Owners of small pools want a clean floor without a hose, a pump connection or an evening with a hand vacuum. Our consumer brand wants a cordless pool cleaning robot for them, made under contract and sold by mail order and in garden stores. The owner charges it, drops it in, and it crosses a flat floor by itself, turning back at the walls. Afterwards he fetches it from the pool's edge, by hand or with an ordinary pole hook, and empties it without tools.

It lives in chlorinated water and strong sun, and children will handle it. It must charge from the adaptor that we already supply, which gives 8.4 V and at most 1 A. Shelf space and carriage set the limits on size and mass.

| Need | Target or limit |
|---|---|
| Pool | up to 20 m², flat floor, 3 m deep |
| Water | 5 to 35 °C, chlorinated |
| Sealing of electrical parts | IP68 at 3 m |
| Run on one charge | 45 minutes |
| Dirt held | 2.2 litres |
| Finest dirt held back | 0.25 mm |
| Lifted out full of water | 60 N at the lifting point |
| Size of the robot | 450 × 350 × 320 mm |
| Dry mass | 2.5 kg at most |
| Fingers | a 12 mm test finger, 80 mm long, reaches no moving pump part |
| Emptying | no tools |
| Volume | 50,000 a year |
| Factory cost | US$35 at most, without the adaptor |

# The design

**What a pool floor asks for**

Sand grains of 1 mm sink at about 0.15 m/s, so the intake must be clearly faster. 55 L/min through a mouth of 90 × 24 mm gives 0.92 L/s ÷ 2,140 mm² = 0.43 m/s.

At 0.2 m/s the mouth sweeps 0.09 × 0.2 × 2,700 s = 49 m² in 45 minutes, over twice the largest pool. Drag at that speed is about 20 Pa × 0.047 m² = 0.9 N.

The heaviest handling load in the brief is the 60 N lift; drops are still to be tested. At 3 m the dry room sees 0.03 MPa.

**One motor to suck, drive and turn back**

| Question | Option | Result |
|---|---|---|
| Drive | Geared wheels | The robot should weigh only about 2 N under water. At a friction of 0.3 the wheels grip with 0.6 N, less than the drag. More ballast would cure that, but another motor, gears and a shaft seal count against the cost limit. |
| | **The pump's own jet** | Chosen: 1.7 N of thrust from a motor that is needed anyway |
| Turning back | Second pump facing the other way | Another motor, seal and driver, against the cost limit |
| | **Head that swivels half a turn** | Chosen: a floating vane and two stops trigger it |
| Battery | In the base | Its leads must cross an endlessly turning joint |
| | **In the head** | Chosen: no slip ring |
| Pack | Lying beside the motor | Saves almost no height, as the motor with its terminals reaches as high as a standing pack, and needs 68 mm of width instead of 37 |
| | **Standing** | Chosen: the robot becomes 280 mm high, within 320 |

A sealed head therefore stands on a body that holds the dirt. Water enters the floor, passes a flap and a mesh dome, rises through the hollow swivel and leaves by one nozzle.

**Pump and power**

The nozzle's 480 mm² turn 55 L/min into 1.9 m/s, and 0.92 kg/s × 1.9 m/s = 1.7 N. About 1.5 N of it points along the robot.

The pump needs an estimated 0.47 m of head, or 4.2 W in the water. A 540-size brushed motor gives 25 mN m at 3,800 rpm, which is 10 W at the shaft, so pump and lip seals together may be 42% efficient; the seals' friction has to be measured. Its stall torque is 90 mN m. No gearbox is needed, and the motor's own bushes carry the impeller.

The adaptor's 8.4 V suits two lithium cells in series. At 17 W they give 2.3 A, and 2.0 Ah ÷ 2.3 A = 52 minutes.

The motor loses 7.1 W in a closed plastic room. A turned aluminium mount leads the heat to the pumped water. With an estimated 3.6 K/W through the mount and the housing's walls together, the can warms by 25 K, to 60 °C in the warmest pool. The pack stands 6 mm away from it; its own temperature has to be worked out, as cells commonly allow 60 °C.

**Turning at the wall**

The jet's line passes 47 mm beside the swivel, so it turns the head with 1.75 N × 47 mm, or about 82 mN m. Journal friction takes about 0.2 × 1.7 N × 27 mm = 9 mN m. The wings stand 19.5 mm off centre, under the slanting jet, and their fins straighten it.

A polypropylene vane beside the head is lighter than water. Under way, drag holds it down with about 20 Pa × 6,000 mm² × 60 mm = 7 mN m, against an estimated 2 mN m from buoyancy and the stop's push. Its lug then rests on a stop with 82 mN m ÷ 115 mm = 0.7 N. At a wall the drag ends, the vane rises, the lug leaves the stop, and the head turns until the vane drops before the other stop.

**Not retracing the same line**

The front axle lies loose between posts. At each reversal the wheel's friction rolls its free end to the other stop, straight or 10° askew. With a wheelbase of 266 mm the askew run has a radius of about 266 ÷ tan 10° = 1.5 m. Moving one pin allows 18° and 0.8 m, for small pools.

**Sinking upright**

The head's air lifts high up. Five steel bars of 15 × 15 × 45 mm, 80 g each, pull low down. This leaves about 200 g on the wheels. The 2.5 kg limit speaks against more steel. Vents let the air out of cover, plinth and neck.

**Keeping the dry room dry**

The housing seals to its base with a radial O-ring, squeezed 20% by the diameters and not by screw torque. All housing screws lie outside it. Two lip seals with grease between them close the shaft. Electrodes and charging pins pass the wall in O-rings. The motor runs only with the switch on and both electrodes wet.

**Pieces at 50,000 a year**

Moulds pay at this volume, so shape is cheap and separate pieces are not.

| Pieces | Material | Process, and what it asks |
|---|---|---|
| Base, cover, shell, dry housing, sealing base, bottom plate, cap, wheel housing, cradle, switch disc, ballast lids | ABS | Injection moulding; main walls 1.6 to 2.5 mm, draft, thin ribs |
| Wheels, clips, stops, ring, locking plate, impeller, snap and locking pins | Acetal | Injection moulding; runs wet without grease |
| Filter | PP on polyester cloth | Cloth formed hot, frame moulded over it |
| Vane, handle | PP | Injection moulding; floats |
| Flaps | Silicone | Die cut; flat outline |
| Motor mount | Aluminium 6061-T6 | Turned, drilled, anodised |
| Ballast | Mild steel | Sawn, coated, welded in under lids |
| Front axle, clip pins, electrodes | Stainless 316 | Axle turned, pins cut and knurled, electrodes headed |
| Charging pins | Brass, gold-plated | Headed |
| Port plug; light pipe | TPE; PC | Injection moulding |
| Floats | Foam | Moulded |
| Battery pads | Foam | Die cut |
| Control board | FR4 | Etched, reflowed |

Motor, pack, shaft seals, O-rings, screws, nuts, washers, E-clips, solder tags, magnet, connectors and cord are bought.

**Lifting it out**

A 3 mm floating cord runs from a knot under the cap to a float and a floating handle. The front cap screws take 17 N each. The locking plate's two lugs take up to 30 N each, over a root of 9 × 2.3 mm, or 1.5 MPa in shear. Each clip's catch lies outside its hinge, so load draws the clip shut.

**Wiring, assembly and emptying**

All leads stay in the head. Those of pack and motor are over 200 mm long, so all plugs go on while the board is outside the housing.

Motor, seals and mount go on the sealing base, then the pack, and the housing closes over them for a leak test. Impeller, shell, bottom plate, switch, cap and vane follow. The head drops into the cover and is locked from below by a twist and one screw. The base receives ballast, flaps and wheels.

The owner opens two clips, lifts off cover and head, takes out the filter and tips out the base.

**Check against the brief**

| Target | Verdict |
|---|---|
| 20 m² pool | To be tested; 49 m² swept on paper |
| 5 to 35 °C, chlorinated | To be tested, also for chlorine on the wetted aluminium; can at 60 °C by estimate |
| Strong sun | To be tested; the plastics are UV-stabilised grades |
| IP68 at 3 m | To be tested |
| 45 minutes | To be tested; 52 on paper with a new pack. If age or cold takes 14% of its 2.0 Ah, it falls short and needs 18650 cells of higher capacity |
| 2.2 litres | To be tested by filling; about 2.5 estimated |
| 0.25 mm dirt | To be tested: the mesh has 0.2 mm openings, but forming stretches them, by 25% at most if it is to pass, and the filter's brim, held under the cover's ribs, has no seal. If dirt passes, it needs finer cloth or a sealing lip |
| 60 N lift | To be tested, above all at the clips, whose hooks and hinges must be calculated first; screws and lugs are lightly loaded on paper |
| 450 × 350 × 320 mm | Met: 388 × 304 × 280 |
| 2.5 kg | Met by estimate: 2.1 kg |
| Test finger | Met: nothing over 8 mm passes the inlet's bars, and two ribs divide the nozzle into three channels under 9 mm wide. A single rib would leave two of about 13 mm, which the finger fits, and the blades lie only about 80 mm inside. |
| 8.4 V, 1 A adaptor | Missed for now. Voltage and current suit: two cells in series, over two hours to charge. But its lead needs a plug that fits the keyed port. The buyer has to name the lead's present plug and agree to a new one or to a short adapter lead; the model has neither. |
| Emptying without tools | Met: two clips |
| 50,000 a year | Not shown: the processes suit it, but cavities, cycle times and assembly hours are to be worked out; tools not costed |
| US$35 | Not costed: pieces, tools and assembly have to be priced; one motor, passive turning and no slip ring serve it |

The weak spots follow from the simple drive. Steering relies on friction, and the vane on a few millinewton metres. Both need trials with grit; a vane that sticks needs more buoyancy. About 30 cm³ of air stays under the wing tips, which the 200 g allow for. The belly stands 9.5 mm above the floor, so bulky debris stays outside; if the buyer wants leaves taken, it must rise.

design.py (build123d, millimetres) builds the pieces and their assembly, and ends with product, the parts list, where each made piece names the folder of its shop programs. Its other words: bodies: what moves as one, the first standing still; joins: how the copies of a body hold; joints: a tree, each at 0 in the pose drawn; after: joints that move first; holds_by: the pair that keeps a setting, or hand, or load; stops: copies that meet at the end of a range; followers: pushed along until they touch; rolls: how it runs on the floor; cables: drawn only; order: each copy with the way it comes from, and how far; show: about six seconds of the product at work; comes_out: pulls right out; slack: loose by nature, but captive; along: threaded on before the wire is fixed; beside: lies by the product; bends: pressed aside as the other moves; limbs: a latch, tab or flap that bends as part of its piece; yearly: how many are made in a year; spec: the ratings, loads, sizes and flows of such a product; drives: what moves each axis; tools: tool points with their payload. Part 1 of 3:

FILE: design.py
"""Cordless, jet-driven pool floor cleaner.

z is up, +y the narrow end, +x the vane's side; the head swivels about the z axis.
Pieces that occur once are drawn where they stand, the others round their own origin.
Outlines are corners (x, y, radius); a symmetric one gives its right half only.
"""

import functools
import math

from build123d import *


WALL, THIN, RIB, BLEND = 2.4, 2.0, 1.4, 2
DRAFT, FINE = 1.0, 0.6  # of walls; of ribs, bosses and bores
SMALL, SMALL_PILOT, SMALL_CLEAR, SMALL_BOSS = 2.2, 1.7, 2.5, 5.5  # thread-forming screw 2.2
LARGE, LARGE_PILOT, LARGE_CLEAR, LARGE_BOSS = 2.9, 2.3, 3.3, 6.6  # thread-forming screw 2.9
SMALL_LONG, HOUSING_SCREW_LONG, PLATE_SCREW_LONG = 6.5, 9.5, 13
FLANGE_SCREW_HEAD = 8
VENT = 3  # holes that let the air out as the robot sinks

# Base and cover
SEAM = 62
SIDE_X, NOSE_Y, TAIL_Y = 141, 164, -144
PLAN = [(62, TAIL_Y, 20), (SIDE_X, -68, 3), (SIDE_X, 36, 3), (65.5, NOSE_Y, 26)]
LAP_HIGH, LAP_IN, LAP_PLAY = 2.5, 1.45, 0.35  # half-lap between them
RECESS_Y, RECESS_X = (-56, 26), 135.5  # for the clips

# Cover
CROWN_Z, CROWN_R = 121, 450  # its top is an arc from end to end
CROWN = [(SIDE_X + 0.9, 10, 0), (SIDE_X - 0.95, 116.5, 34), (62, CROWN_Z, 40)]  # x, z
COVER_LEAN = [4, 0, 1.5, 1.5, 1.5, 0, 4, 15]  # degrees, wall by wall from the right rear one
FACET_TOP = 135  # the front's 45 degree facet runs from a crease up to this level
FACET_LOW = [(144, 32.5, 84), (138, 42.8, 84), (66.1, NOSE_Y + 1, 70.5)]
FACET_HIGH = [(144, 30), (83, 39), (33, 100)]
PLINTH_R, PLINTH_Z = 65, 126.6
WING_X = 19.5  # the wings stand off centre, each the other turned half round
WING = [(34.5, 96, 0), (26.5, 194.5, 23)]
DECK = [(200, 121.2, 0), (128, 109.5, 150), (90, 108.6, 0)]  # y, z
WING_UNDER = {1: (84, (174, 97, 10)), -1: (83, (172, 100, 20))}  # lower edge: z at the wall, knee
FIN_PITCH, FIN_T = 40.5, 2
FIN = [(186, 117.6, 0), (185.2, 169, 36), (133.5, 167.2, 5), (127.5, 110.5, 7), (116, 108.6, 0), (116, 108, 0), (140, 110.3, 0)]
COVER_VENTS = [(95.5, 30), (106, -68.5), (39.5, 106), (39.5, -106)]
PLINTH_VENTS = [(68.5, 22.5 + 45 * k) for k in range(8)]  # radius, angle
ROOF_VENTS = [(50, 45 + 90 * k) for k in range(4)]  # in the plinth's roof, under the head
WING_VENTS = {1: 152.5, -1: 139.5}  # how far out, between the fins of the front and the rear wing
LEDGE_DRAINS = [(-40, -31), (-24, -6), (1, 10)]  # from y, to y
COVER_RIB_PITCH, COVER_RIB_REACH, COVER_RIB_T = 30, 11, 1.2  # they hold the filter's brim down all round
COVER_RIBS = [((0, TAIL_Y), PLAN[0], 12, 2), (PLAN[0], PLAN[1], 9, 4),  # along a wall from, to; the first rib's place, how many
              ((RECESS_X, RECESS_Y[0]), (RECESS_X, RECESS_Y[1]), 11, 3), (PLAN[2], PLAN[3], 8, 2)]
BAY_X, BAY_Y = 63.5, 102.8  # a curtain shuts the front wheel's bay off from the suction
BEAD_X, BEAD_Z, BEAD_LONG = (141.4, 144.2), 67, 66  # the clip's catch; it lies outside the hinge, so that a load draws the clip shut
STOP_AT, STOP_Z, STOP_PLATE, STOP_TOP = (106, 0.6), 116, (12.5, 17.5), 137.5
STOP_ARM = [(2, -5, 5.5, 4.4), (7, 3, 10.5, 4.2), (12, 7.8, 14, 4), (STOP_TOP - STOP_Z, 8.3, 13.8, 3.7)]  # z, from x, to x, thickness
STOP_SPIGOT, SEAT_WALL = 6, 1.8  # screwed from below

FLOOR_Z = 43  # underside of the rim round the belly
BELLY_Z, BELLY_Y, BELLY_R = 9.5, -12, 1050  # the belly is an arc from end to end
BELLY, BELLY_LEAN = [(90, -101, 0), (143.5, -68, 0), (143.5, 66, 0)], [30, 43, 30, 43, 30, 20]  # at z = 50
PROW, PROW_LEAN = [(88, 8, 0), (88, 73, 0), (66, 104, 0), (66, 167, 0)], [12, 12, 8, 16, 8, 12, 12, 12]
BELLY_BLEND, PROW_BLEND, HOOD_BLEND = 14, 7, 3
FILTER_Z = 58
CHAMBER = [(160, -160, 0), (160, 83, 0), (79, 83, 4), (66, 104.4, 4)]  # the bulkhead in front of the dirt chamber: 2.5 litres, rated 2.2
FENCE = 6.5  # so far inside the outline it meets the bulkhead: the filter lies on both, all round
BRIM_OVER = 4.2  # the filter reaches so far past the middle of the bulkhead
SEAT_RIBS = [((25, -146), (25, -135)), ((88, -121), (81, -113.5)), ((120, -90), (113, -82.5)), ((137, -35), (127, -35)),
             ((137, 5), (127, 5)), ((128, 61), (119, 55.5))]
GUIDE_RIB = ((30, 19), (72, 31))
MOUTH, MOUTH_Z, MOUTH_POSTS = (45, -25, -1), 20, (25, -33)
FLAP_T, FLAP_HOLE, FLAP_LAP = 1.5, 4.2, 4
FLAP_SPIGOT, FLAP_GRIP = 4, 1.25  # a flap's screws seat on spigots, and squeeze it 17%
MOUTH_FLAP = [(19, MOUTH[1] - FLAP_LAP, 1), (20, MOUTH_POSTS[1] - 5.5, 4), (30, MOUTH_POSTS[1] - 5.5, 4), (31, MOUTH[1] - FLAP_LAP, 1),
              (MOUTH[0] + FLAP_LAP, MOUTH[1] - FLAP_LAP, 6), (MOUTH[0] + FLAP_LAP, MOUTH[2] + FLAP_LAP, 6)]
DRAIN_FLAP = [(65, 153, 3), (65, 107, 3), (79.5, 85.5, 3), (105, 86.5, 3)]
DRAIN = [(68, 144, 2), (68, 119, 2), (77, 113, 3), (89, 90, 2), (99.5, 90, 1.5)]
DRAIN_POSTS = [(70.5, 110.5), (82, 91)]
DRAIN_BARS = [((65, 127), (84, 127)), ((77, 104), (93, 113))]
BALLAST = (15, 45, 15)
POCKET = (16, 46, 1.6)  # inside, and wall
POCKETS = [(44.6, 129.8, 28, 0), (-44.6, 129.8, 28, 0), *[(x, -69, 18, 90) for x in (53, 0, -53)]]  # x, y, seat, turn
WELD_LAND, WELD_RIDGE = 1.4, 0.4  # of a pocket's lid, and the energy director on it
WELL_X, WELL_Z, WELL_OPEN = 35, 17.9, (17.5, 114, 154.5)
NOSE_SLOT = (12.5, 49.5)  # half its width, z of its top; the steered wheel clears it

# Running gear. Axles, bores and keepers
WHEEL_R, WHEEL_WIDE, HUB_LONG, HUB_D, AXLE_D, WHEEL_BORE = 21, 14, 28, 10, 6, 6.3
FRONT_Y, AXLE_LONG, E_CLIP = 144, 68, (5, 0.7, 11)  # DIN 6799 5: groove, thickness, outside
E_CLIP_X = HUB_LONG / 2 + 0.2
# The wheel's friction on its journal (0.2 x 3 mm) is twice that of the axle's thin pivot end (0.3 x 1.6 mm, on half the load, and its post):
# so at each reversal the wheel takes the axle round, and the free end rolls along its rail to the other stop.
AXLE_END_D, AXLE_SHOULDER, RAIL_X, RAIL_Y = 3.2, 16.4, 18.6, (124, 151)
STEER_X, STEER, STEER_SMALL_POOL = 23, 10, 18  # the axle swings about its right end
AXLE_POSTS, PIVOT_POST = [(STEER_X, FRONT_Y + 4.6), (-STEER_X, FRONT_Y + 4.45), (12, 109), (-12, 109)], (STEER_X, FRONT_Y - 5)
LOCK_PIN_D, LOCK_PIN_SHANK = 4, 5
LOCK_PIN_SLIT, LOCK_PIN_BARB = (1.5, 8), 2.2  # slit: wide, long above the barbs
LOCK_HOLES = [(x, FRONT_Y - (STEER_X - x) * math.tan(math.radians(a)) - (AXLE_END_D + LOCK_PIN_D) / 2 / math.cos(math.radians(a)))
              for x, a in ((-23, STEER), (-28.5, STEER_SMALL_POOL))]
HOUSING_Z, SOCKET_Z = 24.3, 32
REAR_X, REAR_Y, LUG_X = 71.6, -122, (56.2, 87)
LUGS = [[(-142, 44, 0), (-141, 33, 3), (-129, 14, 8), (-90, 14, 0), (-80, 44, 0)], [(-137.5, FLOOR_Z, 0), (-134.5, 14, 9), (-72, 14.5, 0), (-72, FLOOR_Z, 0)]]
PIN_GRIP, PIN_HEAD, PIN_HOLE, PIN_NECK = 33, (10, 3), 6.2, (4.9, 2.2, 5.1)  # neck: diameter, long, its hole
PIN_CORED = 22
REAR_PIN_X = LUG_X[1] + WALL / 2
SIDE_AT, SIDE_R, SIDE_WIDE, STUB_D, STUB_X = (90, 33, 16.5), 15, 11, 4, 11.5
KEEPER_Z, KEEPERS = 14.3, [(SIDE_AT[0] + x, SIDE_AT[1] - 4.4) for x in (-10.5, 10.5)]

# Clip, round its hinge
CLIP_AT, CLIP_LONG, CLIP_T, CLIP_OPEN = (142.3, -15, 57.5), 78, 1.6, 114
CLIP_LUG_Y, CLIP_LUG_T, CLIP_PIN, CLIP_KNURL = 31.6, 4.2, 2, 0.15
CLIP_BARB = (0.9, 16, 27)  # deep, long, slope of its back
CLIP_END = CLIP_LUG_Y + CLIP_LUG_T / 2 + 0.2 + CLIP_T
CLIP_TOP = 15.5
CLIP = [(2.7, 1.1, 7.6), (8.6, -4.1, 0.5), (9.6, -2.9, 0.5), (4.3, 1.9, 6), (4.15, CLIP_TOP, 0), (2.55, CLIP_TOP, 0)]  # x, z

# Filter: a mesh dome in a ribbed frame
DOME_AT, DOME, MESH_T, FRAME_T = (0, -8, 14), (128, 85), 0.4, 1.8
FILTER_TOP = FILTER_Z + MESH_T + FRAME_T
DOME_RING, DOME_BARS, DOME_RIB = 30, (45, 82), 5
FAN_WINDOWS = [[(52, -128), (52, -88), (63, -85), (70, -121)], [(75, -117), (68, -83), (78, -79), (88, -104)],
               [(92, -100), (82, -76), (91, -71), (104, -89)], [(107, -85), (95, -68), (102, -61), (119, -73)]]

# Swivel
NECK_R, NECK_Z, SWIVEL_PLAY = 27, 112, 0.3
COLLAR_R, COLLAR_Z = 30, 118.7
RING_T, RING_SPOKES = 1.6, (8, 2)  # spokes between its windows: how many, wide
LOCK_Z, LOCK_R, LOCK_LUG, LOCK_TWIST, LOCK_SCREW = 118.2, 40, 9, 22, (0, 21)
LOCK_PLAY, BAYONET_R = 0.2, NECK_R - WALL - 0.3  # round a lug; floor of its groove

# Head
PLATE_Z, BAND_Z, SHELL_Z = 129, 141, 153
SKIRT_R = 76.5
SNOUT = [(24, -88.5, 2), (40, -60, 0)]
BULLET = [(SKIRT_R, 150, 0), (75.6, 178, 90), (53, 275, 0)]  # radius, z of the nose
SKIRT_TOP, SKIRT_TILT, SKIRT_BLEND = [(105, 153, 0), (36, 177, 0)], 1.8, 15
ROOF = [(-92, 154.5, 0), (-66.5, 193, 110), (-55.5, 272, 0)]  # y, z of the face over the nozzle
ROOF_RECESS, ROOF_HOLE = (11.8, 161.5), (0, -81.5, 13, 7)
BROW = [(75, 226, 0), (8, 261.5, 170), (-38, 267.3, 0), (-39.5, 264.3, 0), (-48.5, 263.5, 6), (-62, 247.5, 0)]  # y, z of the shell's top
FLANK = [  # sections of the tower: z, then points (x, y) from the nozzle to the nose
    (152, [(19, -100), (32, -77), (50, -51), (66, -25), (80, 9), (71, 47), (44, 86)]),
    (164, [(18, -96.5), (29.5, -74.5), (44.5, -50), (55, -26), (60, 7), (50, 45), (27, 84)]),
    (176, [(16, -91.5), (27.5, -71), (41.5, -49), (49, -27), (49, 5.5), (38, 43), (18, 82)]),
    (190, [(14, -85.5), (26, -66.5), (39, -48), (45, -27), (43.5, 4.5), (32.5, 41), (14, 80)]),
    (208, [(11.5, -79), (24, -61), (36, -45.5), (42, -27), (40, 4), (29, 40), (11.5, 77)]),
    (228, [(9.5, -74), (22, -57.5), (33.5, -43.5), (39, -27), (36.5, 3), (26, 38), (9.5, 74)]),
    (250, [(8.5, -71), (21, -55.5), (32, -42.5), (36.5, -27), (33.5, 2), (23.5, 37), (8, 71)]),
    (272, [(8, -69), (20, -54.5), (31, -41.5), (35, -27), (31, 2), (21, 36), (7, 69)]),
]
SCOOP, SCOOP_TURN = [(29.8, 275, 0), (31, 236, 18), (52, 213, 0)], 1.8  # x, z of the finger scoops
SCOOP_BROW = [(40, 228, 0), (5, 252, 110), (-37, 261, 0)]
SLOT = [(20, -34.5, 0), (32.2, -34.5, 1.5), (32.6, -16, 120), (24.4, 27, 1.5), (15, 27, 0)]  # behind each brow
OPENING = [(12, -45.2, 50), (28.4, -37.8, 2), (25.6, 0, 150), (22.8, 26, 1), (19.6, 26.5, 1), (9.6, 58.2, 2)]
WELLS, WELLS_Z = [(1.2, -48.8, 0.8), (12, -47.6, 30), (26, -43.6, 1), (17, -54.5, 8), (14.5, -68, 0), (1.2, -68, 0)], 247
SKIRT_VENT = (62.5, 29)
BUMPER = (4, 19, 3.8)  # proud, half its width, high at its face
BUMPER_SWEEP, BUMPER_DRAIN_X = {1: (7.5, 14), -1: (5.5, 10)}, 14  # above and below the seam: its knee, its end
PLATE_SCREWS = [(69, a) for a in (42, 138, 222, 318)]  # radius, angle
PLATE_SCREW_Z = 147.5

# Nozzle. It lies off centre and runs along the snout's right side. 55 L/min leave its 480 mm2 at 1.9 m/s and push with 1.7 N.
NOZZLE, NOZZLE_Y = (-11.6, -1, 10.5, 21), SNOUT[0][1]  # x of its left wall, ribs and right wall, at the mouth; no channel lets a 12 mm finger in
JET_SLANT = (SNOUT[1][0] - SNOUT[0][0]) / (SNOUT[1][1] - NOZZLE_Y)
CHEEK_Y = -63.5  # from here to the mouth, the upper half of its walls is the black band's

SCROLL = [(37, 31, 33), (-26, 31, 25), (-26, -20.5, 20), (2, -23.5, 12), (15.5, -12.5, 2.5)]  # from the throat round to the cutwater
DUCT_Y, VOLUTE_T = (-48, -52), 1.7  # where its left and right wall turn into the nozzle
INLET_R, CEILING_Z = 13, SHELL_Z - 2.5
GUARD_BARS, GUARD_T = 3, 1  # across the inlet: 450 mm2 stay open, and nothing over 8 passes
IMPELLER_R, IMPELLER_Z, IMPELLER_HUB, BLADES = 16.5, (132.3, 146.6, 148.6), (6.6, 141.6), 4  # z: tips, back plate, top; hub: diameter, z
BLADE, BLADE_R = [(9, 0), (16.3, 37), (15, 77)], 10.5  # radius, angle: curved backward, from 22 degrees to 13
MOTOR_Z, MOTOR_D, MOTOR_LONG, MOTOR_BOSS, MOTOR_SCREW_X = 165, 35.8, 50, (13, 4.5), 12.5  # 540 can, M3 at 25
SHAFT_D, SHAFT_Z, SHAFT_FLAT, TERMINAL_X, TERMINAL_HIGH = 3.175, 138.4, 1.05, 11.8, 6
SHAFT_SHOULDER, IMPELLER_PLAY = IMPELLER_HUB[1] - 0.1, 0.2  # the nut clamps its washer on the shaft, and leaves the impeller so much play
THREAD, NUT, WASHER = (2, 0.4), (4, 1.6), (2.2, 5, 0.3)  # M2 and its pitch; ISO 4032: across flats, high; ISO 7089: bore, outside, thick
SHAFT_SEAL, SEAL_PRESS = (10, 4, 152.2), 0.3  # outside, high, z of the lower of two

# Motor mount: it leads the motor's heat down to the pumped water.
MOUNT_R, MOUNT_Z, MOUNT_RIM, MOUNT_THROAT = 23, MOTOR_Z - 3, 2, 7.5  # flange: radius, underside, thick at its rim; bore under the seals
MOUNT_SCREWS, MOTOR_SCREW_CLEAR = [(20.5, a) for a in (90, 210, 330)], 3.4  # radius, angle
MOUNT_RING, MOUNT_GLAND, MOUNT_RING_Z = (16, 1.5), (1.2, 2), 155  # O-ring round its plug, squeezed 20%; gland: deep, wide
MOUNT_BORE, MOUNT_GROOVE = sum(MOUNT_RING) + MOUNT_GLAND[0], sum(MOUNT_RING) - MOUNT_GLAND[0]
MOUNT_PLUG, COLLAR_TOP = MOUNT_BORE - 0.2, 159

TURRET = [(12, -44, 50), (27.3, -37, 3), (23, 8, 200), (9.5, 47.5, 3)]
TOP_Z, TOP_Y, TOP_R = 271.5, -42, 305  # its deck is an arc from end to end
STEP, STEP_Z = [(17.5, -56.5, 4), (26, -39, 0), (20, -25, 0)], 244.2  # carries the electrodes
O_RING, GLAND, GLAND_Z = (116, 2.5), (2, 3.4), SHELL_Z + 1.2  # squeezed 20% between spigot and skirt, whatever the screws do
SPIGOT_R, SOCKET_R = (sum(O_RING) - GLAND[0]) / 2, (sum(O_RING) + GLAND[0]) / 2
BRIM_R, BRIM_Z, EAR_Z = SOCKET_R + WALL, GLAND_Z + GLAND[1], SHELL_Z + 7.6
PROPS = [(46, -55), (21, -30), (21, 0), (21, 30), (21, 60)]  # from radius, angle: ribs that carry 3 m of water to the housing's walls
HOUSING_SCREWS = [(68, a) for a in range(0, 360, 60)]
ELECTRODE, ELECTRODE_Z, ELECTRODE_HEAD, ELECTRODE_SOCKET = (12.7, -50.8), 252.7, (3.8, 3.3), (1.5, 1.3)  # head: across, high; socket: across flats, deep
ELECTRODE_BOSS, ELECTRODE_CAP = 6.4, (10, 254.4)  # the housing's boss; the shell's cap over it: across, z
PORT_Y, PORT_X, PORT_Z, PORT_D = 41.5, 4.4, 251.5, 7.4
CHARGE_PIN, CHARGE_COLLAR, CHARGE_BOSS_Z = (2.4, 6.5), (4, 1), 244.5  # pin: across, high; its sunk hexagon: across flats, thick
# Electrodes and charging pins pass the wall alike: a plain stem in an O-ring that is squeezed 23%, and a nut that clamps
# washer and tag on the stem's shoulder, not on the plastic.
STEM_D, STEM_TAIL, STEM_PLAY, STEM_RING, STEM_GLAND = 2.8, 3.2, 0.05, (2.7, 1.5), (5.1, 2.1)  # gland: across, deep
STEM_BOSS, STEM_WASHER = 7.4, (2.2, 6, 0.5)
TAG_RING, TAG_T, TAG_BEND, TAG_TAIL, TAG_WIDE, TAG_EYE, TAG_ANGLE = 4.2, 0.3, 3, 6, 2.2, 1, 45
FEEDS = [(s * ELECTRODE[0], ELECTRODE[1], STEP_Z - 4, 90 + s * 90) for s in (1, -1)]  # x, y, z of the boss's face, way of the tag
FEEDS += [(s * PORT_X, PORT_Y, CHARGE_BOSS_Z, 90) for s in (1, -1)]
LAMP_Y, LAMP_Z, LAMP_D = 4.5, 266.8, 3.5
BOARD, BOARD_Z, BOARD_T = [(11, -39.5, 1), (22.3, -34.5, 1), (19.8, 3, 1), (14, 25, 1)], 254, 1.6
BOARD_SCREWS = [(15, -30), (-15, -30), (0, 20.5)]
PLUGS = {"J1": (0, -25, 3, 3.96), "J2": (0, -4, 2, 3.96), "J3": (0, -34.5, 2, 2), "J4": (0, 12.5, 2, 2)}  # x, y, pins, pitch: JST VH and PH
PLUG_SIZES = {3.96: (8.5, 9.4, 16.5), 2: (4.5, 6, 8)}  # by pitch: deep, high, high when mated
PLUG_NAMES = {"Battery plug": "J1", "Motor plug": "J2", "Electrode plug": "J3", "Charging plug": "J4"}
PACK, PACK_Y = (37.4, 19, 68), -33.5  # two 18650 cells
PAD, PAD_X, PAD_SQUEEZED = (10, 14, 3), 10, 2.1
CRADLE_Z, CRADLE_TOP, CRADLE_SCREW = 160, SHELL_Z + PACK[2] + PAD_SQUEEZED + 1.8, (7, -50)

# Cap, switch and port plug
CAP = [(8, -33.2, 30), (17.6, -36.8, 1.5), (19, -39.8, 1), (25.4, -37, 1.5), (20.8, 4, 200), (14, 29.5, 6)]
CAP_SEAT = (5.4, 0.7)  # four spigots locate it
CAP_HIGH, CAP_FLOOR, CAP_SCREWS, CORD_Y = 5.3, 1.3, [(10.6, 18.7), (19.6, -33.4)], -4
KNOT = (9, 3.2)  # pocket for the retrieval cord's knot: wide, ahead of its hole
DISC_Y, DISC_R, DISC_Z, DISC_HIGH, DISC_PLAY, SWITCH_THROW = -25, 17, 266, 6.8, 0.35, 84
TAB_R, TAB_T, TAB_Z = (15.4, 22.5), 3, 280
DISC_STEP = (14.6, 0.6)  # its rim lies lower: from radius, by
POST_D, FRICTION_RING = 4.1, (4, 1.5)
# Detent: part of the disc's rim is a spring, whose nose rides 0.75 over a bump before each end
DETENT_ARM, DETENT_SLIT = (62, 112), 12.3  # angles of its root and its tip; y of the slit behind it
DETENT_AT, DETENT_D, DETENT_HIGH, DETENT_TRACK = (16.95, 107), 2.4, 3.2, 18.6  # nose: radius and angle; radius of its track
DETENT_BUMP = [(19.6, -4.9, 0), (17.4, -2.3, 6), (17.4, 1, 1.2), (19.6, 1.8, 0)]  # a long ramp where the spring meets it tip first
DETENT_LEAD = (9.5, 6.2)  # degrees from the nose to its bump, switched on and off
MAGNET, MAGNET_R, POTTING = (6, 3), 10, 0.6  # epoxy keeps the water from it; 9 mT at the Hall switch when on, 0.4 when off
LID, KNOB_Y = [(12.8, 35.8, 2), (7.4, 50, 2.5)], 11.4
PLUG_TAB = (5, 2.2, 5.5, 15)  # wide, thick, long past the lid, degrees that it rises
PLUG_PLAY, PLUG_RIB = 0.1, (1.2, 0.15, 3.5)  # round each stopper

CORD_D, KNOT_SIZE, KIT_X, FLOAT_Y, HANDLE_Y = 3, (6, 5), -225, -25, 85
FLOAT_D, FLOAT_BORE = 36, 4
HANDLE_R, HANDLE_BAND, HANDLE_T, HANDLE_Z, HANDLE_CORNER = 32.5, 13, 4.2, 36, 56  # its triangle: to the sides, band, thick, top, to the corners
WINDER, WINDER_STEM, WINDER_EYE = (56, 40), (16, 4), (6, 7, 9)  # flange; stem: wide, thick; eye: wide, high, z

# Vane, drawn level; it rests VANE_REST above that. At 0.2 m/s drag holds it down with 7 mN m, against 2 from its buoyancy and the stop.
# Its lug catches 4 deep, leaves the stop when it has risen 53 degrees, and clears it by 1.6 at the end of its lift.
VANE_REST, VANE_LIFT, VANE_T = 35, 65, 2
VANE = [(82.2, -6, 0), (82.2, -12.5, 0), (78.4, -12.5, 0), (75, -46, 8), (52.5, -54, 8), (46, -119.5, 12), (88, -116.5, 50), (121.5, -84, 40), (119, -6, 0)]
# It turns on its 6 mm pin, clear of the stub, so that friction stays at half of what lifts it.
BOSS_R, BOSS_X, STUB_R, STUB_END = 11.3, (74.2, 81.8), 5.5, 88
VANE_PIN_X = BOSS_X[0] + PIN_GRIP - 0.2
HUB_R, HUB_COLLAR, HUB_END, LUG_END, LUG_Y = 8, (10.3, 89), 110.5, 119, -1.6
HUB_ROOM, HUB_SLEEVE = (12.4, 104.5), 9  # cored: across, to x


def slope(degrees):
    return math.tan(math.radians(degrees))


def polar(r, degrees):
    return r * math.cos(math.radians(degrees)), r * math.sin(math.radians(degrees))


def both(half):
    """The corners of a right half, and their mirror image."""
    return [*half, *[(-x, *rest) for x, *rest in reversed(half)]]


def sides(*spots):
    """Each spot, right and left."""
    return [(s * x, y) for x, y in spots for s in (1, -1)]


def oblong(x0, x1, y0, y1, r=0):
    (x0, x1), (y0, y1) = sorted((x0, x1)), sorted((y0, y1))
    return [(x0, y0, r), (x1, y0, r), (x1, y1, r), (x0, y1, r)]


def moved_in(corners, inset):
    """The corners after each side has moved inward: inset is one size, or one for the side after each corner."""
    count = len(corners)
    insets = inset if isinstance(inset, list) else [inset] * count
    points = [Vector(*c[:2]) for c in corners]
    hand = math.copysign(1, sum(points[k - 1].cross(points[k]).Z for k in range(count)))
    ways = [(points[(k + 1) % count] - points[k]).normalized() for k in range(count)]
    out = []
    for k, point in enumerate(points):
        turn = ways[k - 1].cross(ways[k]).Z * hand
        point = point + (ways[k] * insets[k - 1] - ways[k - 1] * insets[k]) / turn
        r = corners[k][2] and max(corners[k][2] - math.copysign(1, turn) * min(insets[k - 1], insets[k], key=abs), 0.4)
        out.append((point.X, point.Y, r))
    return out


def rounded(points, radii):
    """Lines and arcs round a closed row of points in space."""
    ends = []
    for k, (point, r) in enumerate(zip(points, radii)):
        back, on = (points[k - 1] - point).normalized(), (points[(k + 1) % len(points)] - point).normalized()
        half = math.radians(back.get_angle(on)) / 2
        ends.append((point + back * (r / math.tan(half)), point + (back + on).normalized() * (r / math.sin(half) - r), point + on * (r / math.tan(half))))
    edges = []
    for k, r in enumerate(radii):
        edges += [Edge.make_three_point_arc(*ends[k])] if r else []
        edges.append(Edge.make_line(ends[k][2], ends[(k + 1) % len(ends)][0]))
    return edges


def outline(corners, at=Plane.XY, inset=0):
    corners = moved_in(corners, inset)
    return rounded([at.from_local_coords((x, y, 0)) for x, y, _ in corners], [r for *_, r in corners])


def closed(rings):
    """The solid between rings of edges, ruled from each to the next."""
    faces = [Face(Wire(rings[0])), Face(Wire(rings[-1]))]
    for low, high in zip(rings, rings[1:]):
        for a, b in zip(low, high):
            if a.geom_type == b.geom_type == GeomType.LINE and (a % 0).cross(b % 0).length < 1e-7:
                faces.append(Face(Wire.make_polygon([a @ 0, a @ 1, b @ 1, b @ 0])))
            else:
                faces.append(Shell.make_loft([Wire([a]), Wire([b])], ruled=True).face())
    return Solid(Shell(faces))


def stepped(corners, levels, at=Plane.XY):
    """An outline drawn through levels (height, inset)."""
    return closed([outline(corners, at.offset(z), inset) for z, inset in levels])


def drafted(corners, z0, z1, draft=FINE, inset=0, at=Plane.XY):
    """An outline at z0, extruded to z1 and narrowing by the draft (one angle, or one for each side)."""
    drafts, insets = (v if isinstance(v, list) else [v] * len(corners) for v in (draft, inset))
    square = [i / math.cos(math.radians(d)) for i, d in zip(insets, drafts)]
    return stepped(corners, [(z0, square), (z1, [i + abs(z1 - z0) * slope(d) for i, d in zip(square, drafts)])], at)


def across(corners, inset=0, x0=-220, x1=220):
    """A side view (y, z), extruded along x."""
    return Solid.extrude(Face(Wire(outline(corners, Plane.YZ.offset(x0), inset))), (x1 - x0, 0, 0))


def along(corners, inset=0, y0=-220, y1=220):
    """An end view (x, z), extruded along y."""
    return Solid.extrude(Face(Wire(outline(corners, Plane.XZ.offset(-y0), inset))), (0, y1 - y0, 0))


def drilled(spots, d, z0, z1):
    return [peg(spot, d, z0, z1, 0) for spot in spots]


def turned(corners, z0, z1, inset=0):
    """A contour (radius, z) that is closed to the z axis at z0 and z1, revolved."""
    ring = [(0, z0, 0), *corners, (0, z1, 0)]
    return Solid.revolve(Face(Wire(outline(ring, Plane.XZ, [0, *[inset] * (len(corners) - 1), 0, 0]))), 360, Axis.Z)


def peg(spot, d, z0, z1, draft=FINE, at=Plane.XY):
    """A boss or a cored hole of diameter d at z0, narrowing toward z1."""
    base = Plane(at.from_local_coords((*spot, z0)), at.x_dir, at.z_dir * math.copysign(1, z1 - z0))
    high = abs(z1 - z0)
    return Solid.make_cone(d / 2, d / 2 - high * slope(draft), high, base) if draft else Solid.make_cylinder(d / 2, high, base)


def rib(a, b, z0, z1, t=RIB, draft=FINE):
    """A rib from a to b that is t thick at its edge z1 and thicker toward its root z0."""
    a, b = Vector(*a), Vector(*b)
    side = (b - a).normalized().cross(Vector(0, 0, t / 2))
    return drafted([(p.X, p.Y, 0) for p in (a + side, b + side, b - side, a - side)], z1, z0, -draft)


def creases(body, keep):
    """The sharp edges of a body whose middles pass a test."""
    faces_at = {}
    for face in body.faces():
        for edge in face.edges():
            faces_at.setdefault(edge, []).append(face)
    return [edge for edge, faces in faces_at.items()
            if len(faces) == 2 and keep(edge @ 0.5) and faces[0].normal_at(edge @ 0.5).get_angle(faces[1].normal_at(edge @ 0.5)) > 4]


def blended(body, r, keep):
    return body.solid().fillet(r, creases(body, keep))


def slab(z0, z1):
    return Solid.make_box(500, 500, z1 - z0, Plane((-250, -250, z0)))


def drum(y, z, r, half=220):
    """A cylinder across the robot."""
    return Solid.make_cylinder(r, 2 * half, Plane((-half, y, z), (0, 1, 0), (1, 0, 0)))


def spun(shape, degrees, spot=(0, 0)):
    return shape.rotate(Axis((*spot, 0), (0, 0, 1)), degrees)


def pair(*shapes):
    """The shapes and their mirror images."""
    return [*shapes, *[shape.mirror(Plane.YZ) for shape in shapes]]


def half_turn(*shapes):
    return [*shapes, *[spun(shape, 180) for shape in shapes]]


# The skins. Each takes a wall: 0 gives the outside, WALL the room within.


def facet(wall):
    """The cover's front below its sloping facet, which fans out into the clips' shoulders."""
    def ring(half, fan, nose_r):
        right = [Vector(*p) for p in half]
        left = [Vector(-p.X, p.Y, p.Z) for p in right]
        edges = rounded([*right, *reversed(left)], [0, 0, 0, nose_r, nose_r, 0, 0, 0])
        bends = [Edge.make_bezier(row[1], row[2], row[2] + (row[3] - row[2]).normalized() * fan) for row in (right, left)]
        return [edges[0], bends[0], Edge.make_line(bends[0] @ 1, edges[3] @ 0), *edges[3:6],
                Edge.make_line(edges[5] @ 1, bends[1] @ 1), Edge.make_bezier(bends[1] @ 1, left[2], left[1]), *edges[8:]]

    def level(spots, heights, insets):
        half = moved_in(both([(SIDE_X + 9, -160, 0), *[(x, y, 0) for x, y, *_ in spots]]), [0, *insets, *insets[1::-1], 0, 0])[:4]
        return [(x, y, z) for (x, y, _), z in zip(half, heights)]

    crease = [z - 0.4 * wall for *_, z in FACET_LOW]
    steep = wall * math.sqrt(2)
    low = [(x - 0.3 * (k == 1), y, z) for k, (x, y, z) in enumerate(FACET_LOW)]
    return closed([ring(level(low, [50] * 4, [wall] * 3), 10, 26 - wall),
                   ring(level(low, [crease[0], *crease], [wall] * 3), 10, 26 - wall),
                   ring(level(FACET_HIGH, [FACET_TOP] * 4, [wall, steep, steep]), 22, 16 - wall)])


def clip_recess(wall, z0):
    grow = lambda back, end: [-wall - end, -wall, -wall - end, -wall - back]
    levels = [(z0, grow(0, 0)), (84 - 0.2 * wall, grow(2.2, 0.5)), (125, grow(22 + 0.1 * wall, 1.5))]
    return stepped(oblong(RECESS_X, 165, *RECESS_Y, 5), levels)


def wing_wall(end):
    """How far out the cover's wall lies under the front (1) or rear (-1) wing."""
    return (NOSE_Y if end > 0 else -TAIL_Y) + 0.3


def beyond(y, lean):
    return across([(y - 12 * slope(lean), SEAM - 12, 0), (230, SEAM - 12, 0), (230, SEAM + 80, 0), (y + 80 * slope(lean), SEAM + 80, 0)])


def wing(wall, z0=SEAM):
    """The front wing, filled down to z0."""
    plan = [(WING_X + x, y, r) for x, y, r in both(WING)]
    body = drafted(plan, z0, 130, DRAFT, wall - (SEAM - z0) * slope(DRAFT)) & across([*DECK, (90, 20, 0), (200, 20, 0)], wall)
    return body if wall else blended(body, 1.2, lambda p: p.Z > 100 and p.Y > 100)


def wing_hollow(end, wall, rise=0):
    """What is open under a wing, outside the cover's wall."""
    z, knee = WING_UNDER[end]
    y = wing_wall(end)
    edge = [(y - 1, z - 1 + rise, 0), (knee[0], knee[1] + rise, knee[2]), (205, 108 + rise, 0)]
    under = across([(y - 1, 40, 0), *edge, (205, 40, 0)], x0=WING_X - 36, x1=WING_X + 36)
    return (under + wing(wall, SEAM - 5)) & beyond(y, FINE)


def at_end(shape, end):
    return shape if end > 0 else spun(shape, 180)


@functools.cache
def cover_body(wall=0):
    z0 = SEAM - (2 if wall else 0)
    insets = [-5 if lean == 0 else wall - (SEAM - z0) * slope(lean) for lean in COVER_LEAN]
    axis = Axis((0, 0, CROWN_Z - CROWN_R), (1, 0, 0))
    crown = Solid.revolve(Face(Wire(outline(both(CROWN), Plane.XZ, wall))).rotate(axis, -30), 60, axis)
    with BuildPart() as body:
        add(drafted(both(PLAN), z0, 130, COVER_LEAN, insets))
        add(crown, mode=Mode.INTERSECT)
        add(facet(wall), mode=Mode.INTERSECT)
        if not wall:
            fillet(creases(body.part, lambda p: p.Z > SEAM + 1 and abs(p.X) < SIDE_X - 0.5), BLEND)
        add(pair(clip_recess(wall, SEAM - 4 if wall else SEAM + WALL)), mode=Mode.SUBTRACT)
        add(peg((0, 0), 2 * (PLINTH_R - wall), PLINTH_Z - wall, 108, -5))
        for end in (1, -1):
            y = wing_wall(end)
            add(at_end(wing(wall, z0 + 1) - beyond(y - wall * 1.25, -FINE) if wall else wing(0) - wing_hollow(end, WALL), end))
    return body.part


def fins():
    wedge = both([(FIN_T / 2 + 66 * slope(FINE), 104, 0), (FIN_T / 2, 170, 0)])
    fin = across(FIN) & along(wedge)
    return half_turn(*[fin.translate((WING_X + s * FIN_PITCH / 2, 0, 0)) for s in (1, -1)])


def side_well(wall):
    """Room for the right side wheel, its stubs and the screws that keep them."""
    x, y, z = SIDE_AT
    arch = drafted(oblong(x - 6.4, x + 6.4, y - 17, y + 17), 0, 40, FINE, -wall) & (drum(y, z, SIDE_R + 1.5 + wall) + slab(0, z - 1))
    slot = drafted(oblong(x - STUB_X - 0.6, x + STUB_X + 0.6, y - 2.35, y + 2.35), 5, z + STUB_D / 2 + 0.1 + wall, FINE, -wall)
    return arch + slot + drafted(oblong(x - 15.5, x + 15.5, y - 9.5, y + 4, 2), 5, KEEPER_Z + wall, DRAFT, -wall)


@functools.cache
def base_body(wall=0):
    top = SEAM + (4 if wall else 0)
    keel = lambda rise: drum(BELLY_Y, BELLY_Z + BELLY_R, BELLY_R - wall - rise)
    belly = drafted(both(BELLY), 50, 5, BELLY_LEAN, wall) & keel(0)
    prow = drafted(both(PROW), 50, 5, PROW_LEAN, wall)
    well = drafted(oblong(-WELL_X - WALL, WELL_X + WALL, 96, 170), 44, WELL_Z - WALL + wall, 8, wall - 4)  # floor of the front wheel's well
    with BuildPart() as body:
        add(blended(belly, BELLY_BLEND - wall, lambda p: p.Z < 49))
        add(blended(prow & keel(0.3), PROW_BLEND - wall, lambda p: p.Z < 49))
        add(well & drafted(both(PROW), 50, 5, PROW_LEAN, wall + 0.3))
        add(slab(FLOOR_Z + wall, top + 1))
        add(drafted(both(PLAN), top, 0, 2, wall - (top - SEAM) * slope(2)), mode=Mode.INTERSECT)
        add(pair(drafted(oblong(RECESS_X, 165, *RECESS_Y, 5), top + 1, 20, -2, (top + 1 - SEAM) * slope(2) - wall)), mode=Mode.SUBTRACT)
        add(pair(side_well(wall * THIN / WALL)), mode=Mode.SUBTRACT)
    return body.part


def head_plan(z0, z1, wall=0):
    """The round skirt with its snout: full size at the shell's seam, narrowing downward."""
    inset = wall + (SHELL_Z - z0) * slope(DRAFT)
    return peg((0, 0), 2 * (SKIRT_R - inset), z0, z1, DRAFT) + drafted(both(SNOUT), z0, z1, DRAFT, inset)


def flank(wall):
    """The head's tower, lofted through its sections."""
    wires = []
    for k, (z, spots) in enumerate(FLANK):
        (z0, below), (z1, above) = FLANK[max(k - 1, 0)], FLANK[min(k + 1, len(FLANK) - 1)]
        points = []
        for i, spot in enumerate(spots):
            way = Vector(*spots[min(i + 1, len(spots) - 1)]) - Vector(*spots[max(i - 1, 0)])
            out = way.cross(Vector(0, 0, 1)).normalized()
            lean = (Vector(*above[i]) - Vector(*below[i])).dot(out) / (z1 - z0)
            points.append(Vector(*spot, z) - out * (wall * math.hypot(1, lean)))
        left = [Vector(-p.X, p.Y, z) for p in reversed(points)]
        curves = [Edge.make_spline(row, parameters=[0, 1, 2, 3, 4.3, 5.8, 7.4] if row is points else [0, 1.6, 3.1, 4.4, 5.4, 6.4, 7.4]) for row in (points, left)]
        wires.append(Wire([curves[0], Edge.make_line(points[-1], left[0]), curves[1], Edge.make_line(left[-1], points[0])]))
    return Solid.make_loft(wires)


def scoop(wall=0):
    """The right finger scoop, open upward."""
    body = along([*SCOOP, (70, SCOOP[-1][1], 0), (70, SCOOP[0][1], 0)], -wall, -70, 45)
    return spun(body, SCOOP_TURN, (30, -38))


def under_brow(rise=0):
    y = SCOOP_BROW[-1][0]
    side = across([(40, 190, 0), *SCOOP_BROW, (y + 0.4, 280, 0), (-80, 280, 0), (-80, 190, 0)], -rise, 0, 140)
    return side.rotate(Axis((30, 0, 255), (0, -1, 0)), 2)


def roof_recess(wall):
    half, z = ROOF_RECESS
    back = across([(-77, z, 0), (-66.2, 186, 60), (-64.2, 230, 0), (-100, 230, 0), (-100, z, 0)], -wall)
    return back & drafted(oblong(-half, half, -105, -50), 150, 235, -FINE, -wall)


@functools.cache
def shell_body(wall=0):
    z0 = SHELL_Z - (0.5 if wall else 0)
    with BuildPart() as body:
        add(flank(wall))
        add(turned([(SKIRT_TOP[0][0], 140, 0), *SKIRT_TOP], 140, SKIRT_TOP[-1][1] - wall, wall).rotate(Axis((0, 0, 165), (-1, 0, 0)), SKIRT_TILT))
        if not wall:
            fillet(creases(body.part, lambda p: 160 < p.Z < 180 and abs(p.X) > 45), SKIRT_BLEND)
        add(turned(BULLET, 150, 275, wall) + drafted(both([*SNOUT, (44, -20, 0)]), z0, 275, FINE, wall), mode=Mode.INTERSECT)
        if not wall:
            fillet(creases(body.part, lambda p: 155 < p.Z < 270 and p.Y > -50), BLEND)
        add(across([*ROOF, (-120, ROOF[-1][1], 0), (-120, ROOF[0][1], 0)], -wall), mode=Mode.SUBTRACT)
        add(across([*BROW, (-110, 247.5, 0), (-110, z0 - wall, 0), (110, z0 - wall, 0), (110, 226, 0)], wall), mode=Mode.INTERSECT)
        add(pair(scoop(wall) if wall else scoop() & under_brow()), mode=Mode.SUBTRACT)
        add([*pair(drafted(WELLS, WELLS_Z - 0.9 * wall, 275, -DRAFT, -0.9 * wall)), roof_recess(wall)], mode=Mode.SUBTRACT)
    return body.part


def deck(rise=0):
    """All that lies under the arc of the head's top deck."""
    return drum(TOP_Y, TOP_Z - TOP_R, TOP_R + rise, 90)


def deck_z(y):
    return TOP_Z - TOP_R + math.sqrt(TOP_R ** 2 - (y - TOP_Y) ** 2)


KNOT_Z = deck_z(CORD_Y) + CAP_HIGH - 2.8  # where the cord's knot bears under the cap


def disc_recess(wall=0):
    """The switch's seat, open to the rear between the two ends of its throw, and to the knot's pocket in front."""
    reach, back = polar(32, SWITCH_THROW / 2 - 90), (TAB_T / 2 + 0.1) / math.sin(math.radians(SWITCH_THROW / 2))
    fan = [(0, DISC_Y + back, 0), (-reach[0], DISC_Y + back + reach[1], 0), (0, DISC_Y - 34, 0), (reach[0], DISC_Y + back + reach[1], 0)]
    knot = oblong(-KNOT[0] / 2, KNOT[0] / 2, DISC_Y, CORD_Y + KNOT[1], 2)
    sweep = [(x, DISC_Y + y, 0) for x, y in ((0, 0), polar(40, 95), polar(40, 145), polar(40, DETENT_AT[1] + SWITCH_THROW + 5))]
    seat, track = (peg((0, DISC_Y), 2 * (r + wall), DISC_Z - wall, 280, -DRAFT) for r in (DISC_R + 0.4, DETENT_TRACK))
    fan, knot, sweep = (drafted(bay, DISC_Z - wall, 280, -FINE, -wall) for bay in (fan, knot, sweep))
    return seat + [fan, knot, track & sweep]

def detent_bumps():
    """They touch the detent's nose at the two ends of the switch's throw."""
    on, off = DETENT_AT[1] + DETENT_LEAD[0], DETENT_AT[1] + SWITCH_THROW - DETENT_LEAD[1]
    return [spun(drafted(DETENT_BUMP, DISC_Z, 275), angle).translate((0, DISC_Y, 0)) & deck() for angle in (on, off)]


@functools.cache
def housing_body(wall=0):
    z0 = BRIM_Z - (1 if wall else 0)
    grown = lambda side, flare, nose: [wall - v for v in (side, side, flare, nose, flare, side, side, side)]
    with BuildPart() as body:
        add(stepped(both(TURRET), [(272, grown(0, 0, 0)), (234, grown(0.7, 2.6, 9.5)), (z0, grown(2.2, 4.1, 11))]))
        add(deck(-wall), mode=Mode.INTERSECT)
        add(drafted(both(STEP), STEP_Z - wall, z0, -DRAFT, wall))
        add(peg((0, 0), 2 * (MOUNT_R + 1.5 + WALL - wall), MOTOR_Z + 2 + WALL - wall, z0, -DRAFT))  # room for the motor's mount
        add(disc_recess(wall), mode=Mode.SUBTRACT)
        if wall:
            long, wide = PORT_D / 2 + 0.7 * wall, 2.3 + 0.6 * wall  # walls of the port and of its drains
            for corners in (oblong(-30, 30, PORT_Y - long, PORT_Y + long), oblong(-wide, wide, PORT_Y, 70)):
                add(drafted(corners, PORT_Z - wall, 275, -DRAFT), mode=Mode.SUBTRACT)
    return body.part


# The body


def lap(outer, inner, z0, z1):
    """A band of the rim, between two insets, that stops short of the clips."""
    band = stepped(both(PLAN), [(z0, outer), (z1, outer)]) - stepped(both(PLAN), [(z0 - 1, inner), (z1 + 1, inner)])
    return band - drafted(oblong(-160, 160, RECESS_Y[0] - 4, RECESS_Y[1] + 3.5), z0 - 2, z1 + 2, 0)


def pocket_place(x, y, z, turn):
    return Location((x, y, z), turn)


def nose_slot(grow=0):
    half, z = NOSE_SLOT
    return drafted(oblong(-half, half, WELL_OPEN[2] - 7, 175), 0, z + grow, FINE, -grow)


def rear_hood():
    x, y = REAR_PIN_X, LUGS[1][0][0]
    roof = drafted([(60, y, 0), (x, y, 0), (x, -112, 0)], FLOOR_Z, 50, DRAFT) & along([(55, 40, 0), (89, 40, 0), (89, 45.6, 0), (55, 47.5, 0)])
    return blended(roof, 2.2, lambda p: p.Z > 45 and (p.X > x - 1 or p.Y < y + 1))


def fence():
    def inward(inset, draft, z0, z1):
        return drafted(both(PLAN), z0, z1, draft, inset).cut(*pair(drafted(oblong(RECESS_X, 165, *RECESS_Y, 5), z0, z1, -draft, -inset)))

    return (inward(FENCE, -FINE, FILTER_Z, 20) - inward(FENCE + RIB, FINE, FILTER_Z + 1, 19)) & drafted(both(CHAMBER), 10, SEAM, 0)


def make_base():
    x, _, z = CLIP_AT
    wide, long, wall = POCKET
    half, back, front = MOUTH
    posts = sides(MOUTH_POSTS)
    with BuildPart() as base:
        add(base_body())
        # Hoods and lugs of the rear wheels
        add(pair(rear_hood()))
        fillet(creases(base.part, lambda p: FLOOR_Z + 2.3 < p.Z < 50 and abs(p.Y - REAR_Y) < 8), HOOD_BLEND)
        for lug_x, view in zip(LUG_X, LUGS):
            add(pair(across(view) & drafted(oblong(lug_x - WALL / 2, lug_x + WALL / 2, -150, -60), view[0][1], 10)))
        add(lap(LAP_IN, 6, SEAM - 1, SEAM + LAP_HIGH))
        add(base_body(WALL), mode=Mode.SUBTRACT)
        # Bulkhead, fence, well, ballast pockets, mouth, ribs and bosses, grown from the floor
        chamber = both(CHAMBER)
        inside = [drafted(chamber, FILTER_Z, 5, -FINE, -0.7) - drafted(chamber, FILTER_Z + 1, 4, FINE, 0.7), fence()]
        bulkhead = CHAMBER[-1][1]
        inside += pair(rib((WELL_X + wall / 2, bulkhead), (WELL_X + wall / 2, 170), 10, POCKETS[0][2] + BALLAST[2] + wall, wall - 0.2))
        # Walls of the front wheel's bay, which the cover's curtain stands on, and the rails under the axle
        inside += pair(rib((BAY_X, bulkhead), (BAY_X, 170), FLOOR_Z - 3, FILTER_TOP) - drafted(chamber, FILTER_Z, SEAM, -FINE, -BRIM_OVER - 0.6))
        inside += pair(rib((RAIL_X, RAIL_Y[0]), (RAIL_X, RAIL_Y[1]), WELL_Z - 1, WHEEL_R - AXLE_END_D / 2 - 0.1))
        for spot in POCKETS:
            box = drafted(oblong(-wide / 2, wide / 2, -long / 2, long / 2, 0.5), BALLAST[2] + wall, -20, -FINE, -wall)
            room = drafted(oblong(-wide / 2, wide / 2, -long / 2, long / 2, 0.5), BALLAST[2] + wall, -20, FINE)
            inside.append(pocket_place(*spot) * (box - room + [rib((-wide / 2, y), (wide / 2, y), -20, 0) for y in (-14, 14)]))
        inside.append(drafted(oblong(-half, half, back, front, 5), MOUTH_Z, 5, -DRAFT, -THIN))
        inside += pair(*[rib(a, b, 20, FILTER_Z) for a, b in SEAT_RIBS], rib(*GUIDE_RIB, 8, 16), *[rib(a, b, FLOOR_Z, FLOOR_Z + 6) for a, b in DRAIN_BARS])
        bosses = (posts, MOUTH_Z), (sides(*KEEPERS), KEEPER_Z + 9), (sides(*DRAIN_POSTS), FLOOR_Z + 8), ([*AXLE_POSTS, PIVOT_POST], HOUSING_Z)
        inside += [peg(spot, SMALL_BOSS, top, 8, -FINE) for spots, top in bosses for spot in spots]
        add(inside[0].fuse(*inside[1:]) & base_body(WALL / 2))
        add(drilled(posts, FLAP_SPIGOT, MOUTH_Z, MOUTH_Z + FLAP_GRIP) + drilled(sides(*DRAIN_POSTS), FLAP_SPIGOT, FLOOR_Z, FLOOR_Z - FLAP_GRIP))
        # Openings
        bars = [rib(a, b, FLOOR_Z, FLOOR_Z + 6) for a, b in DRAIN_BARS]
        add(pair(drafted(DRAIN, FLOOR_Z - 1, FLOOR_Z + WALL + 0.5, 0).cut(*bars)), mode=Mode.SUBTRACT)
        add(drafted(oblong(-half, half, back, front, 5), MOUTH_Z, 5, -DRAFT), mode=Mode.SUBTRACT)
        add([drafted(oblong(-WELL_OPEN[0], WELL_OPEN[0], *WELL_OPEN[1:], 4), 10, WELL_Z + 3, 0), nose_slot()], mode=Mode.SUBTRACT)
        # Hinge lugs of the clips
        lugs = [along([(RECESS_X - 1.5, z - 2.3, 0), (x + 2.2, z - 2.3, 2.2), (x + 2.3, SEAM, 0), (RECESS_X - 1.5, SEAM, 0)])
                & drafted(oblong(130, 150, y - CLIP_LUG_T / 2, y + CLIP_LUG_T / 2), SEAM, 45) for y in (CLIP_AT[1] - CLIP_LUG_Y, CLIP_AT[1] + CLIP_LUG_Y)]
        add(pair(*lugs))
        # Holes of pins and screws
        holes = pair(peg((x, z), CLIP_PIN + 0.2, -RECESS_Y[1] + 1, -RECESS_Y[0] - 1, 0, Plane.XZ))
        holes += pair(*[peg((REAR_Y, WHEEL_R), d, x0, 95, 0, Plane.YZ) for d, x0 in ((PIN_HOLE, REAR_X), (PIN_NECK[2], 50))])
        holes += drilled(posts, SMALL_PILOT, MOUTH_Z + FLAP_GRIP, MOUTH_Z - 6) + drilled(AXLE_POSTS, SMALL_PILOT, HOUSING_Z, HOUSING_Z - 5.5)
        holes += drilled(sides(*KEEPERS), SMALL_PILOT, KEEPER_Z, KEEPER_Z + 7.3) + drilled(sides(*DRAIN_POSTS), SMALL_PILOT, FLOOR_Z - FLAP_GRIP, FLOOR_Z + 6)
        add(holes + drilled(LOCK_HOLES, LOCK_PIN_D + 0.2, 10, HOUSING_Z), mode=Mode.SUBTRACT)
    return base.part


def stop_seat(wall=0):
    (x, y), (wide, long) = STOP_AT, STOP_PLATE
    seat = drafted(oblong(x - wide / 2, x + wide / 2, y - long / 2, y + long / 2, 1.5), STOP_Z - wall, 125, -DRAFT, -0.3 - wall)
    return seat + peg(STOP_AT, SMALL_BOSS + 0.3 + 2 * wall, STOP_Z, STOP_Z - STOP_SPIGOT - wall)


def filter_keepers():
    """The ribs and the curtain that stand on the filter's brim."""
    lines = []
    for start, end, first, count in COVER_RIBS:
        start, way = Vector(*start[:2]), (Vector(*end[:2]) - Vector(*start[:2])).normalized()
        inward = Vector(0, 0, 1).cross(way)
        spots = [start + way * (first + k * COVER_RIB_PITCH) for k in range(count)]
        lines += [(spot - inward, spot + inward * COVER_RIB_REACH) for spot in spots]
    y = CHAMBER[1][1]
    lines += [((96, y), (118, y)), ((BAY_X, BAY_Y), (77, y + 3))]  # over the bulkhead; the water drains between them
    bay, t = oblong(-BAY_X, BAY_X, BAY_Y, 175), COVER_RIB_T
    curtain = drafted(bay, FILTER_TOP, 125, -FINE, -t / 2) - drafted(bay, FILTER_TOP - 1, 126, FINE, t / 2)
    return pair(*[rib(a, b, 125, FILTER_TOP, t) for a, b in lines]), curtain


def make_cover():
    ribs, curtain = filter_keepers()
    y = CLIP_AT[1]
    with BuildPart() as cover:
        add(cover_body())
        add(cover_body(WALL).cut(*half_turn(stop_seat(SEAT_WALL))), mode=Mode.SUBTRACT)
        add(fins())
        # Collar of the swivel with its ribs, and the ribs that hold the filter down
        inside = [peg((0, 0), 2 * (COLLAR_R + WALL), COLLAR_Z, PLINTH_Z, -DRAFT)]
        inside += [spun(rib((COLLAR_R + 1, 0), (ROOF_VENTS[0][0] - 5 if a % 90 else PLINTH_R + 2, 0), PLINTH_Z, COLLAR_Z + 1), a) for a in range(0, 360, 45)]
        add(inside[0].fuse(*inside[1:], *ribs, curtain) & cover_body(WALL / 2))
        clear = WALL + LAP_PLAY  # of the base's wall
        add([lap(LAP_IN - LAP_PLAY, clear, FILTER_Z, SEAM + LAP_HIGH + 0.3), lap(0, clear, FILTER_Z, SEAM)], mode=Mode.SUBTRACT)
        add(pair(drafted(oblong(RECESS_X - clear, 150, *RECESS_Y), FILTER_Z, SEAM, 0)), mode=Mode.SUBTRACT)
        # Ledges with the beads that the clips snap over
        ledge = along([(RECESS_X + 1, SEAM, 0), (BEAD_X[1], SEAM, 0), (BEAD_X[1] - 0.1, BEAD_Z, 1), (BEAD_X[0], BEAD_Z, 1),
                       (BEAD_X[0] - 0.1, SEAM + WALL, 0), (RECESS_X + 1, SEAM + WALL, 0)])
        add(pair(ledge & drafted(oblong(130, 150, y - BEAD_LONG / 2, y + BEAD_LONG / 2), SEAM, 70, DRAFT)))
        holes = [peg((0, 0), 2 * COLLAR_R, COLLAR_Z - 1, PLINTH_Z + 1, -FINE)]
        holes += drilled(sides(*COVER_VENTS) + [polar(*spot) for spot in PLINTH_VENTS + ROOF_VENTS], VENT, 100, PLINTH_Z)
        holes += drilled([(end * WING_X, end * out) for end, out in WING_VENTS.items()], VENT, 105, PLINTH_Z)
        holes += pair(*[drafted(oblong(RECESS_X + 1.2, RECESS_X + 2.8, *span), SEAM - 1, SEAM + WALL + 1, 0) for span in LEDGE_DRAINS])
        add(holes + half_turn(stop_seat(), peg(STOP_AT, SMALL_CLEAR, 100, STOP_Z, 0)), mode=Mode.SUBTRACT)
    return cover.part


def make_stop():
    """Stands on the floor of its seat."""
    wide, long = STOP_PLATE
    with BuildPart() as stop:
        with BuildSketch():
            RectangleRounded(wide, long, 1.5)
        extrude(amount=WALL, taper=DRAFT)
        add(closed([outline(oblong(x0, x1, -t / 2, t / 2, 0.8), Plane.XY.offset(z)) for z, x0, x1, t in STOP_ARM]))
        add(closed([outline(oblong(-2.5, 0.5, -7, 7), Plane.XY.offset(2)), outline(oblong(7.5, 9.5, -1.5, 1.5), Plane.XY.offset(10.5))]))  # gussets
        add(peg((0, 0), SMALL_BOSS, 0, -STOP_SPIGOT))
        add(peg((0, 0), SMALL_PILOT, -STOP_SPIGOT, 1, 0), mode=Mode.SUBTRACT)
    return stop.part


def cheek_room(end):
    """Between the two faces of one cheek of the clip's hinge."""
    return drafted(oblong(-20, 20, end * (CLIP_END - CLIP_T), end * CLIP_END), -3, 20, -FINE, 0.03)


def make_clip():
    """A thumb on the flared tab opens it, or a finger behind its top edge."""
    half, top = CLIP_LONG / 2, BEAD_Z - CLIP_AT[2] + 0.1
    deep, long, back = CLIP_BARB
    root = BEAD_X[0] - CLIP_AT[0] + 0.65  # of the barb, whose back lies against the bead's round edge
    tip, end = root - deep / slope(back), root - 4.8
    hook = [(3.4, top, 0), (3.4, top + CLIP_T, 0), (end, top + CLIP_T - 0.2, 0.6), (end - 0.05, top, 0.3)]
    with BuildPart() as clip:
        add(along(CLIP))
        add(across(both([(half + 0.2, -5.5, 0), (half, CLIP_TOP - 0.1, 6)])), mode=Mode.INTERSECT)
        add(drafted(oblong(-10, 9.7, -half - 0.3, half + 0.3, 4), -5.5, 18), mode=Mode.INTERSECT)
        add(along(hook) & drafted(oblong(-10, 10, 5.5 - half, half - 5.5), top - 1, 20, DRAFT))
        add(along([(root, top, 0), (end + 0.3, top, 0), (tip, top - deep, 0.3)]) & drafted(oblong(-10, 10, -long / 2, long / 2), top, top - 3, 3))
        add([along([(-2.5, -2.5, 2.4), (1.5, -2.5, 2), (4.5, 0.5, 0), (3.5, 3.1, 0), (3.3, 5.7, 0), (-2.4, 2.4, 2)]) & cheek_room(side) for side in (1, -1)])
        add(peg((0, 0), CLIP_PIN + 0.1, -40, 40, 0, Plane.XZ), mode=Mode.SUBTRACT)
    return clip.part


def clip_pin_profile():
    r, knurl = CLIP_PIN / 2, CLIP_END - CLIP_T
    return [(0, CLIP_END), (r + CLIP_KNURL, CLIP_END), (r + CLIP_KNURL, knurl + 0.2), (r, knurl), (r, 0.4 - CLIP_END), (r - 0.3, -CLIP_END), (0, -CLIP_END)]


def make_clip_pin():
    """Runs through both lugs. Its knurled end bites into one cheek of the clip."""
    with BuildPart() as pin:
        with BuildSketch(Plane.XZ):
            Polygon(*clip_pin_profile(), align=None)
        revolve()
    return pin.part


def wheel_part(r, wide, hub, spokes):
    """A crowned wheel on the z axis: rim, web, hub and spokes. hub: corners (radius, z) from the axis' side outward."""
    half = [*hub, (hub[-1][0] + 0.2, 1, 0.5), (r - 3.1, 1, 0.5), (r - 2.9, wide / 2, 0.4), (r - 1.6, wide / 2, 0.8), (r, wide / 5, 6)]
    with BuildPart() as wheel:
        with BuildSketch(Plane.XZ):
            add(Face(Wire(outline([*half, *[(x, -z, round_) for x, z, round_ in reversed(half)]]))))
        revolve()
        for side in (1, -1):
            with PolarLocations(0, spokes):
                add(rib((hub[-1][0] - 0.5, 0), (r - 2.4, 0), 0, side * (wide / 2 - 1.5)))
    return wheel.part


def make_wheel():
    bore, end = WHEEL_BORE / 2, HUB_LONG / 2
    return wheel_part(WHEEL_R, WHEEL_WIDE, [(bore, 1, 0), (bore + 0.13, end - 0.4, 0), (bore + 0.5, end, 0), (HUB_D / 2, end, 0.3)], 6)


def make_side_wheel():
    return wheel_part(SIDE_R, SIDE_WIDE, [(0, STUB_X, 0), (STUB_D / 2 - 0.1, STUB_X, 0.4)], 5)


def make_snap_pin():
    """Carries a rear wheel or the vane. Its head bears on z = 0, its split tip snaps out behind the last wall."""
    head, high = PIN_HEAD
    r, neck, step = AXLE_D / 2, PIN_NECK[0] / 2, PIN_NECK[1] - PIN_GRIP
    with BuildPart() as pin:
        with BuildSketch(Plane.XZ):
            add(Face(Wire(outline([(0, high, 0), (head / 2, high, 0.8), (head / 2, 0, 0), (r, 0, 0), (r, step + 0.5, 0), (neck, step, 0), (neck, -PIN_GRIP, 0),
                                   (r, -PIN_GRIP, 0), (r, -PIN_GRIP - 0.8, 0), (neck - 0.4, -PIN_GRIP - 3.5, 0), (0, -PIN_GRIP - 3.5, 0)]))))
        revolve()
        with Locations((0, 0, -PIN_GRIP)):
            Box(1.5, 10, 18, mode=Mode.SUBTRACT)
        with Locations(*[(0, y, -PIN_GRIP - 2) for y in (-2.9, 2.9)]):
            Box(10, 2, 4, mode=Mode.SUBTRACT)
        add([peg((0, 0), 5, high, 1.2, 3), peg((0, 0), 3, 1.2, -PIN_CORED)], mode=Mode.SUBTRACT)
    return pin.part


def axle_profile():
    r, neck, end = AXLE_D / 2, AXLE_END_D / 2, AXLE_LONG / 2
    half = [(0, end), (neck - 0.4, end), (neck, end - 0.4), (neck, AXLE_SHOULDER), (r, AXLE_SHOULDER - 0.6)]
    return [*half, *[(x, -z) for x, z in reversed(half)]]


def make_front_axle():
    groove, thick, _ = E_CLIP
    with BuildPart() as axle:
        with BuildSketch(Plane.XZ):
            Polygon(*axle_profile(), align=None)
        revolve()
        with BuildSketch(Plane.XZ):
            with Locations(*[(AXLE_D / 2, side * (E_CLIP_X + thick / 2)) for side in (1, -1)]):
                Rectangle(AXLE_D - groove, thick + 0.05)
        revolve(mode=Mode.SUBTRACT)
    return axle.part
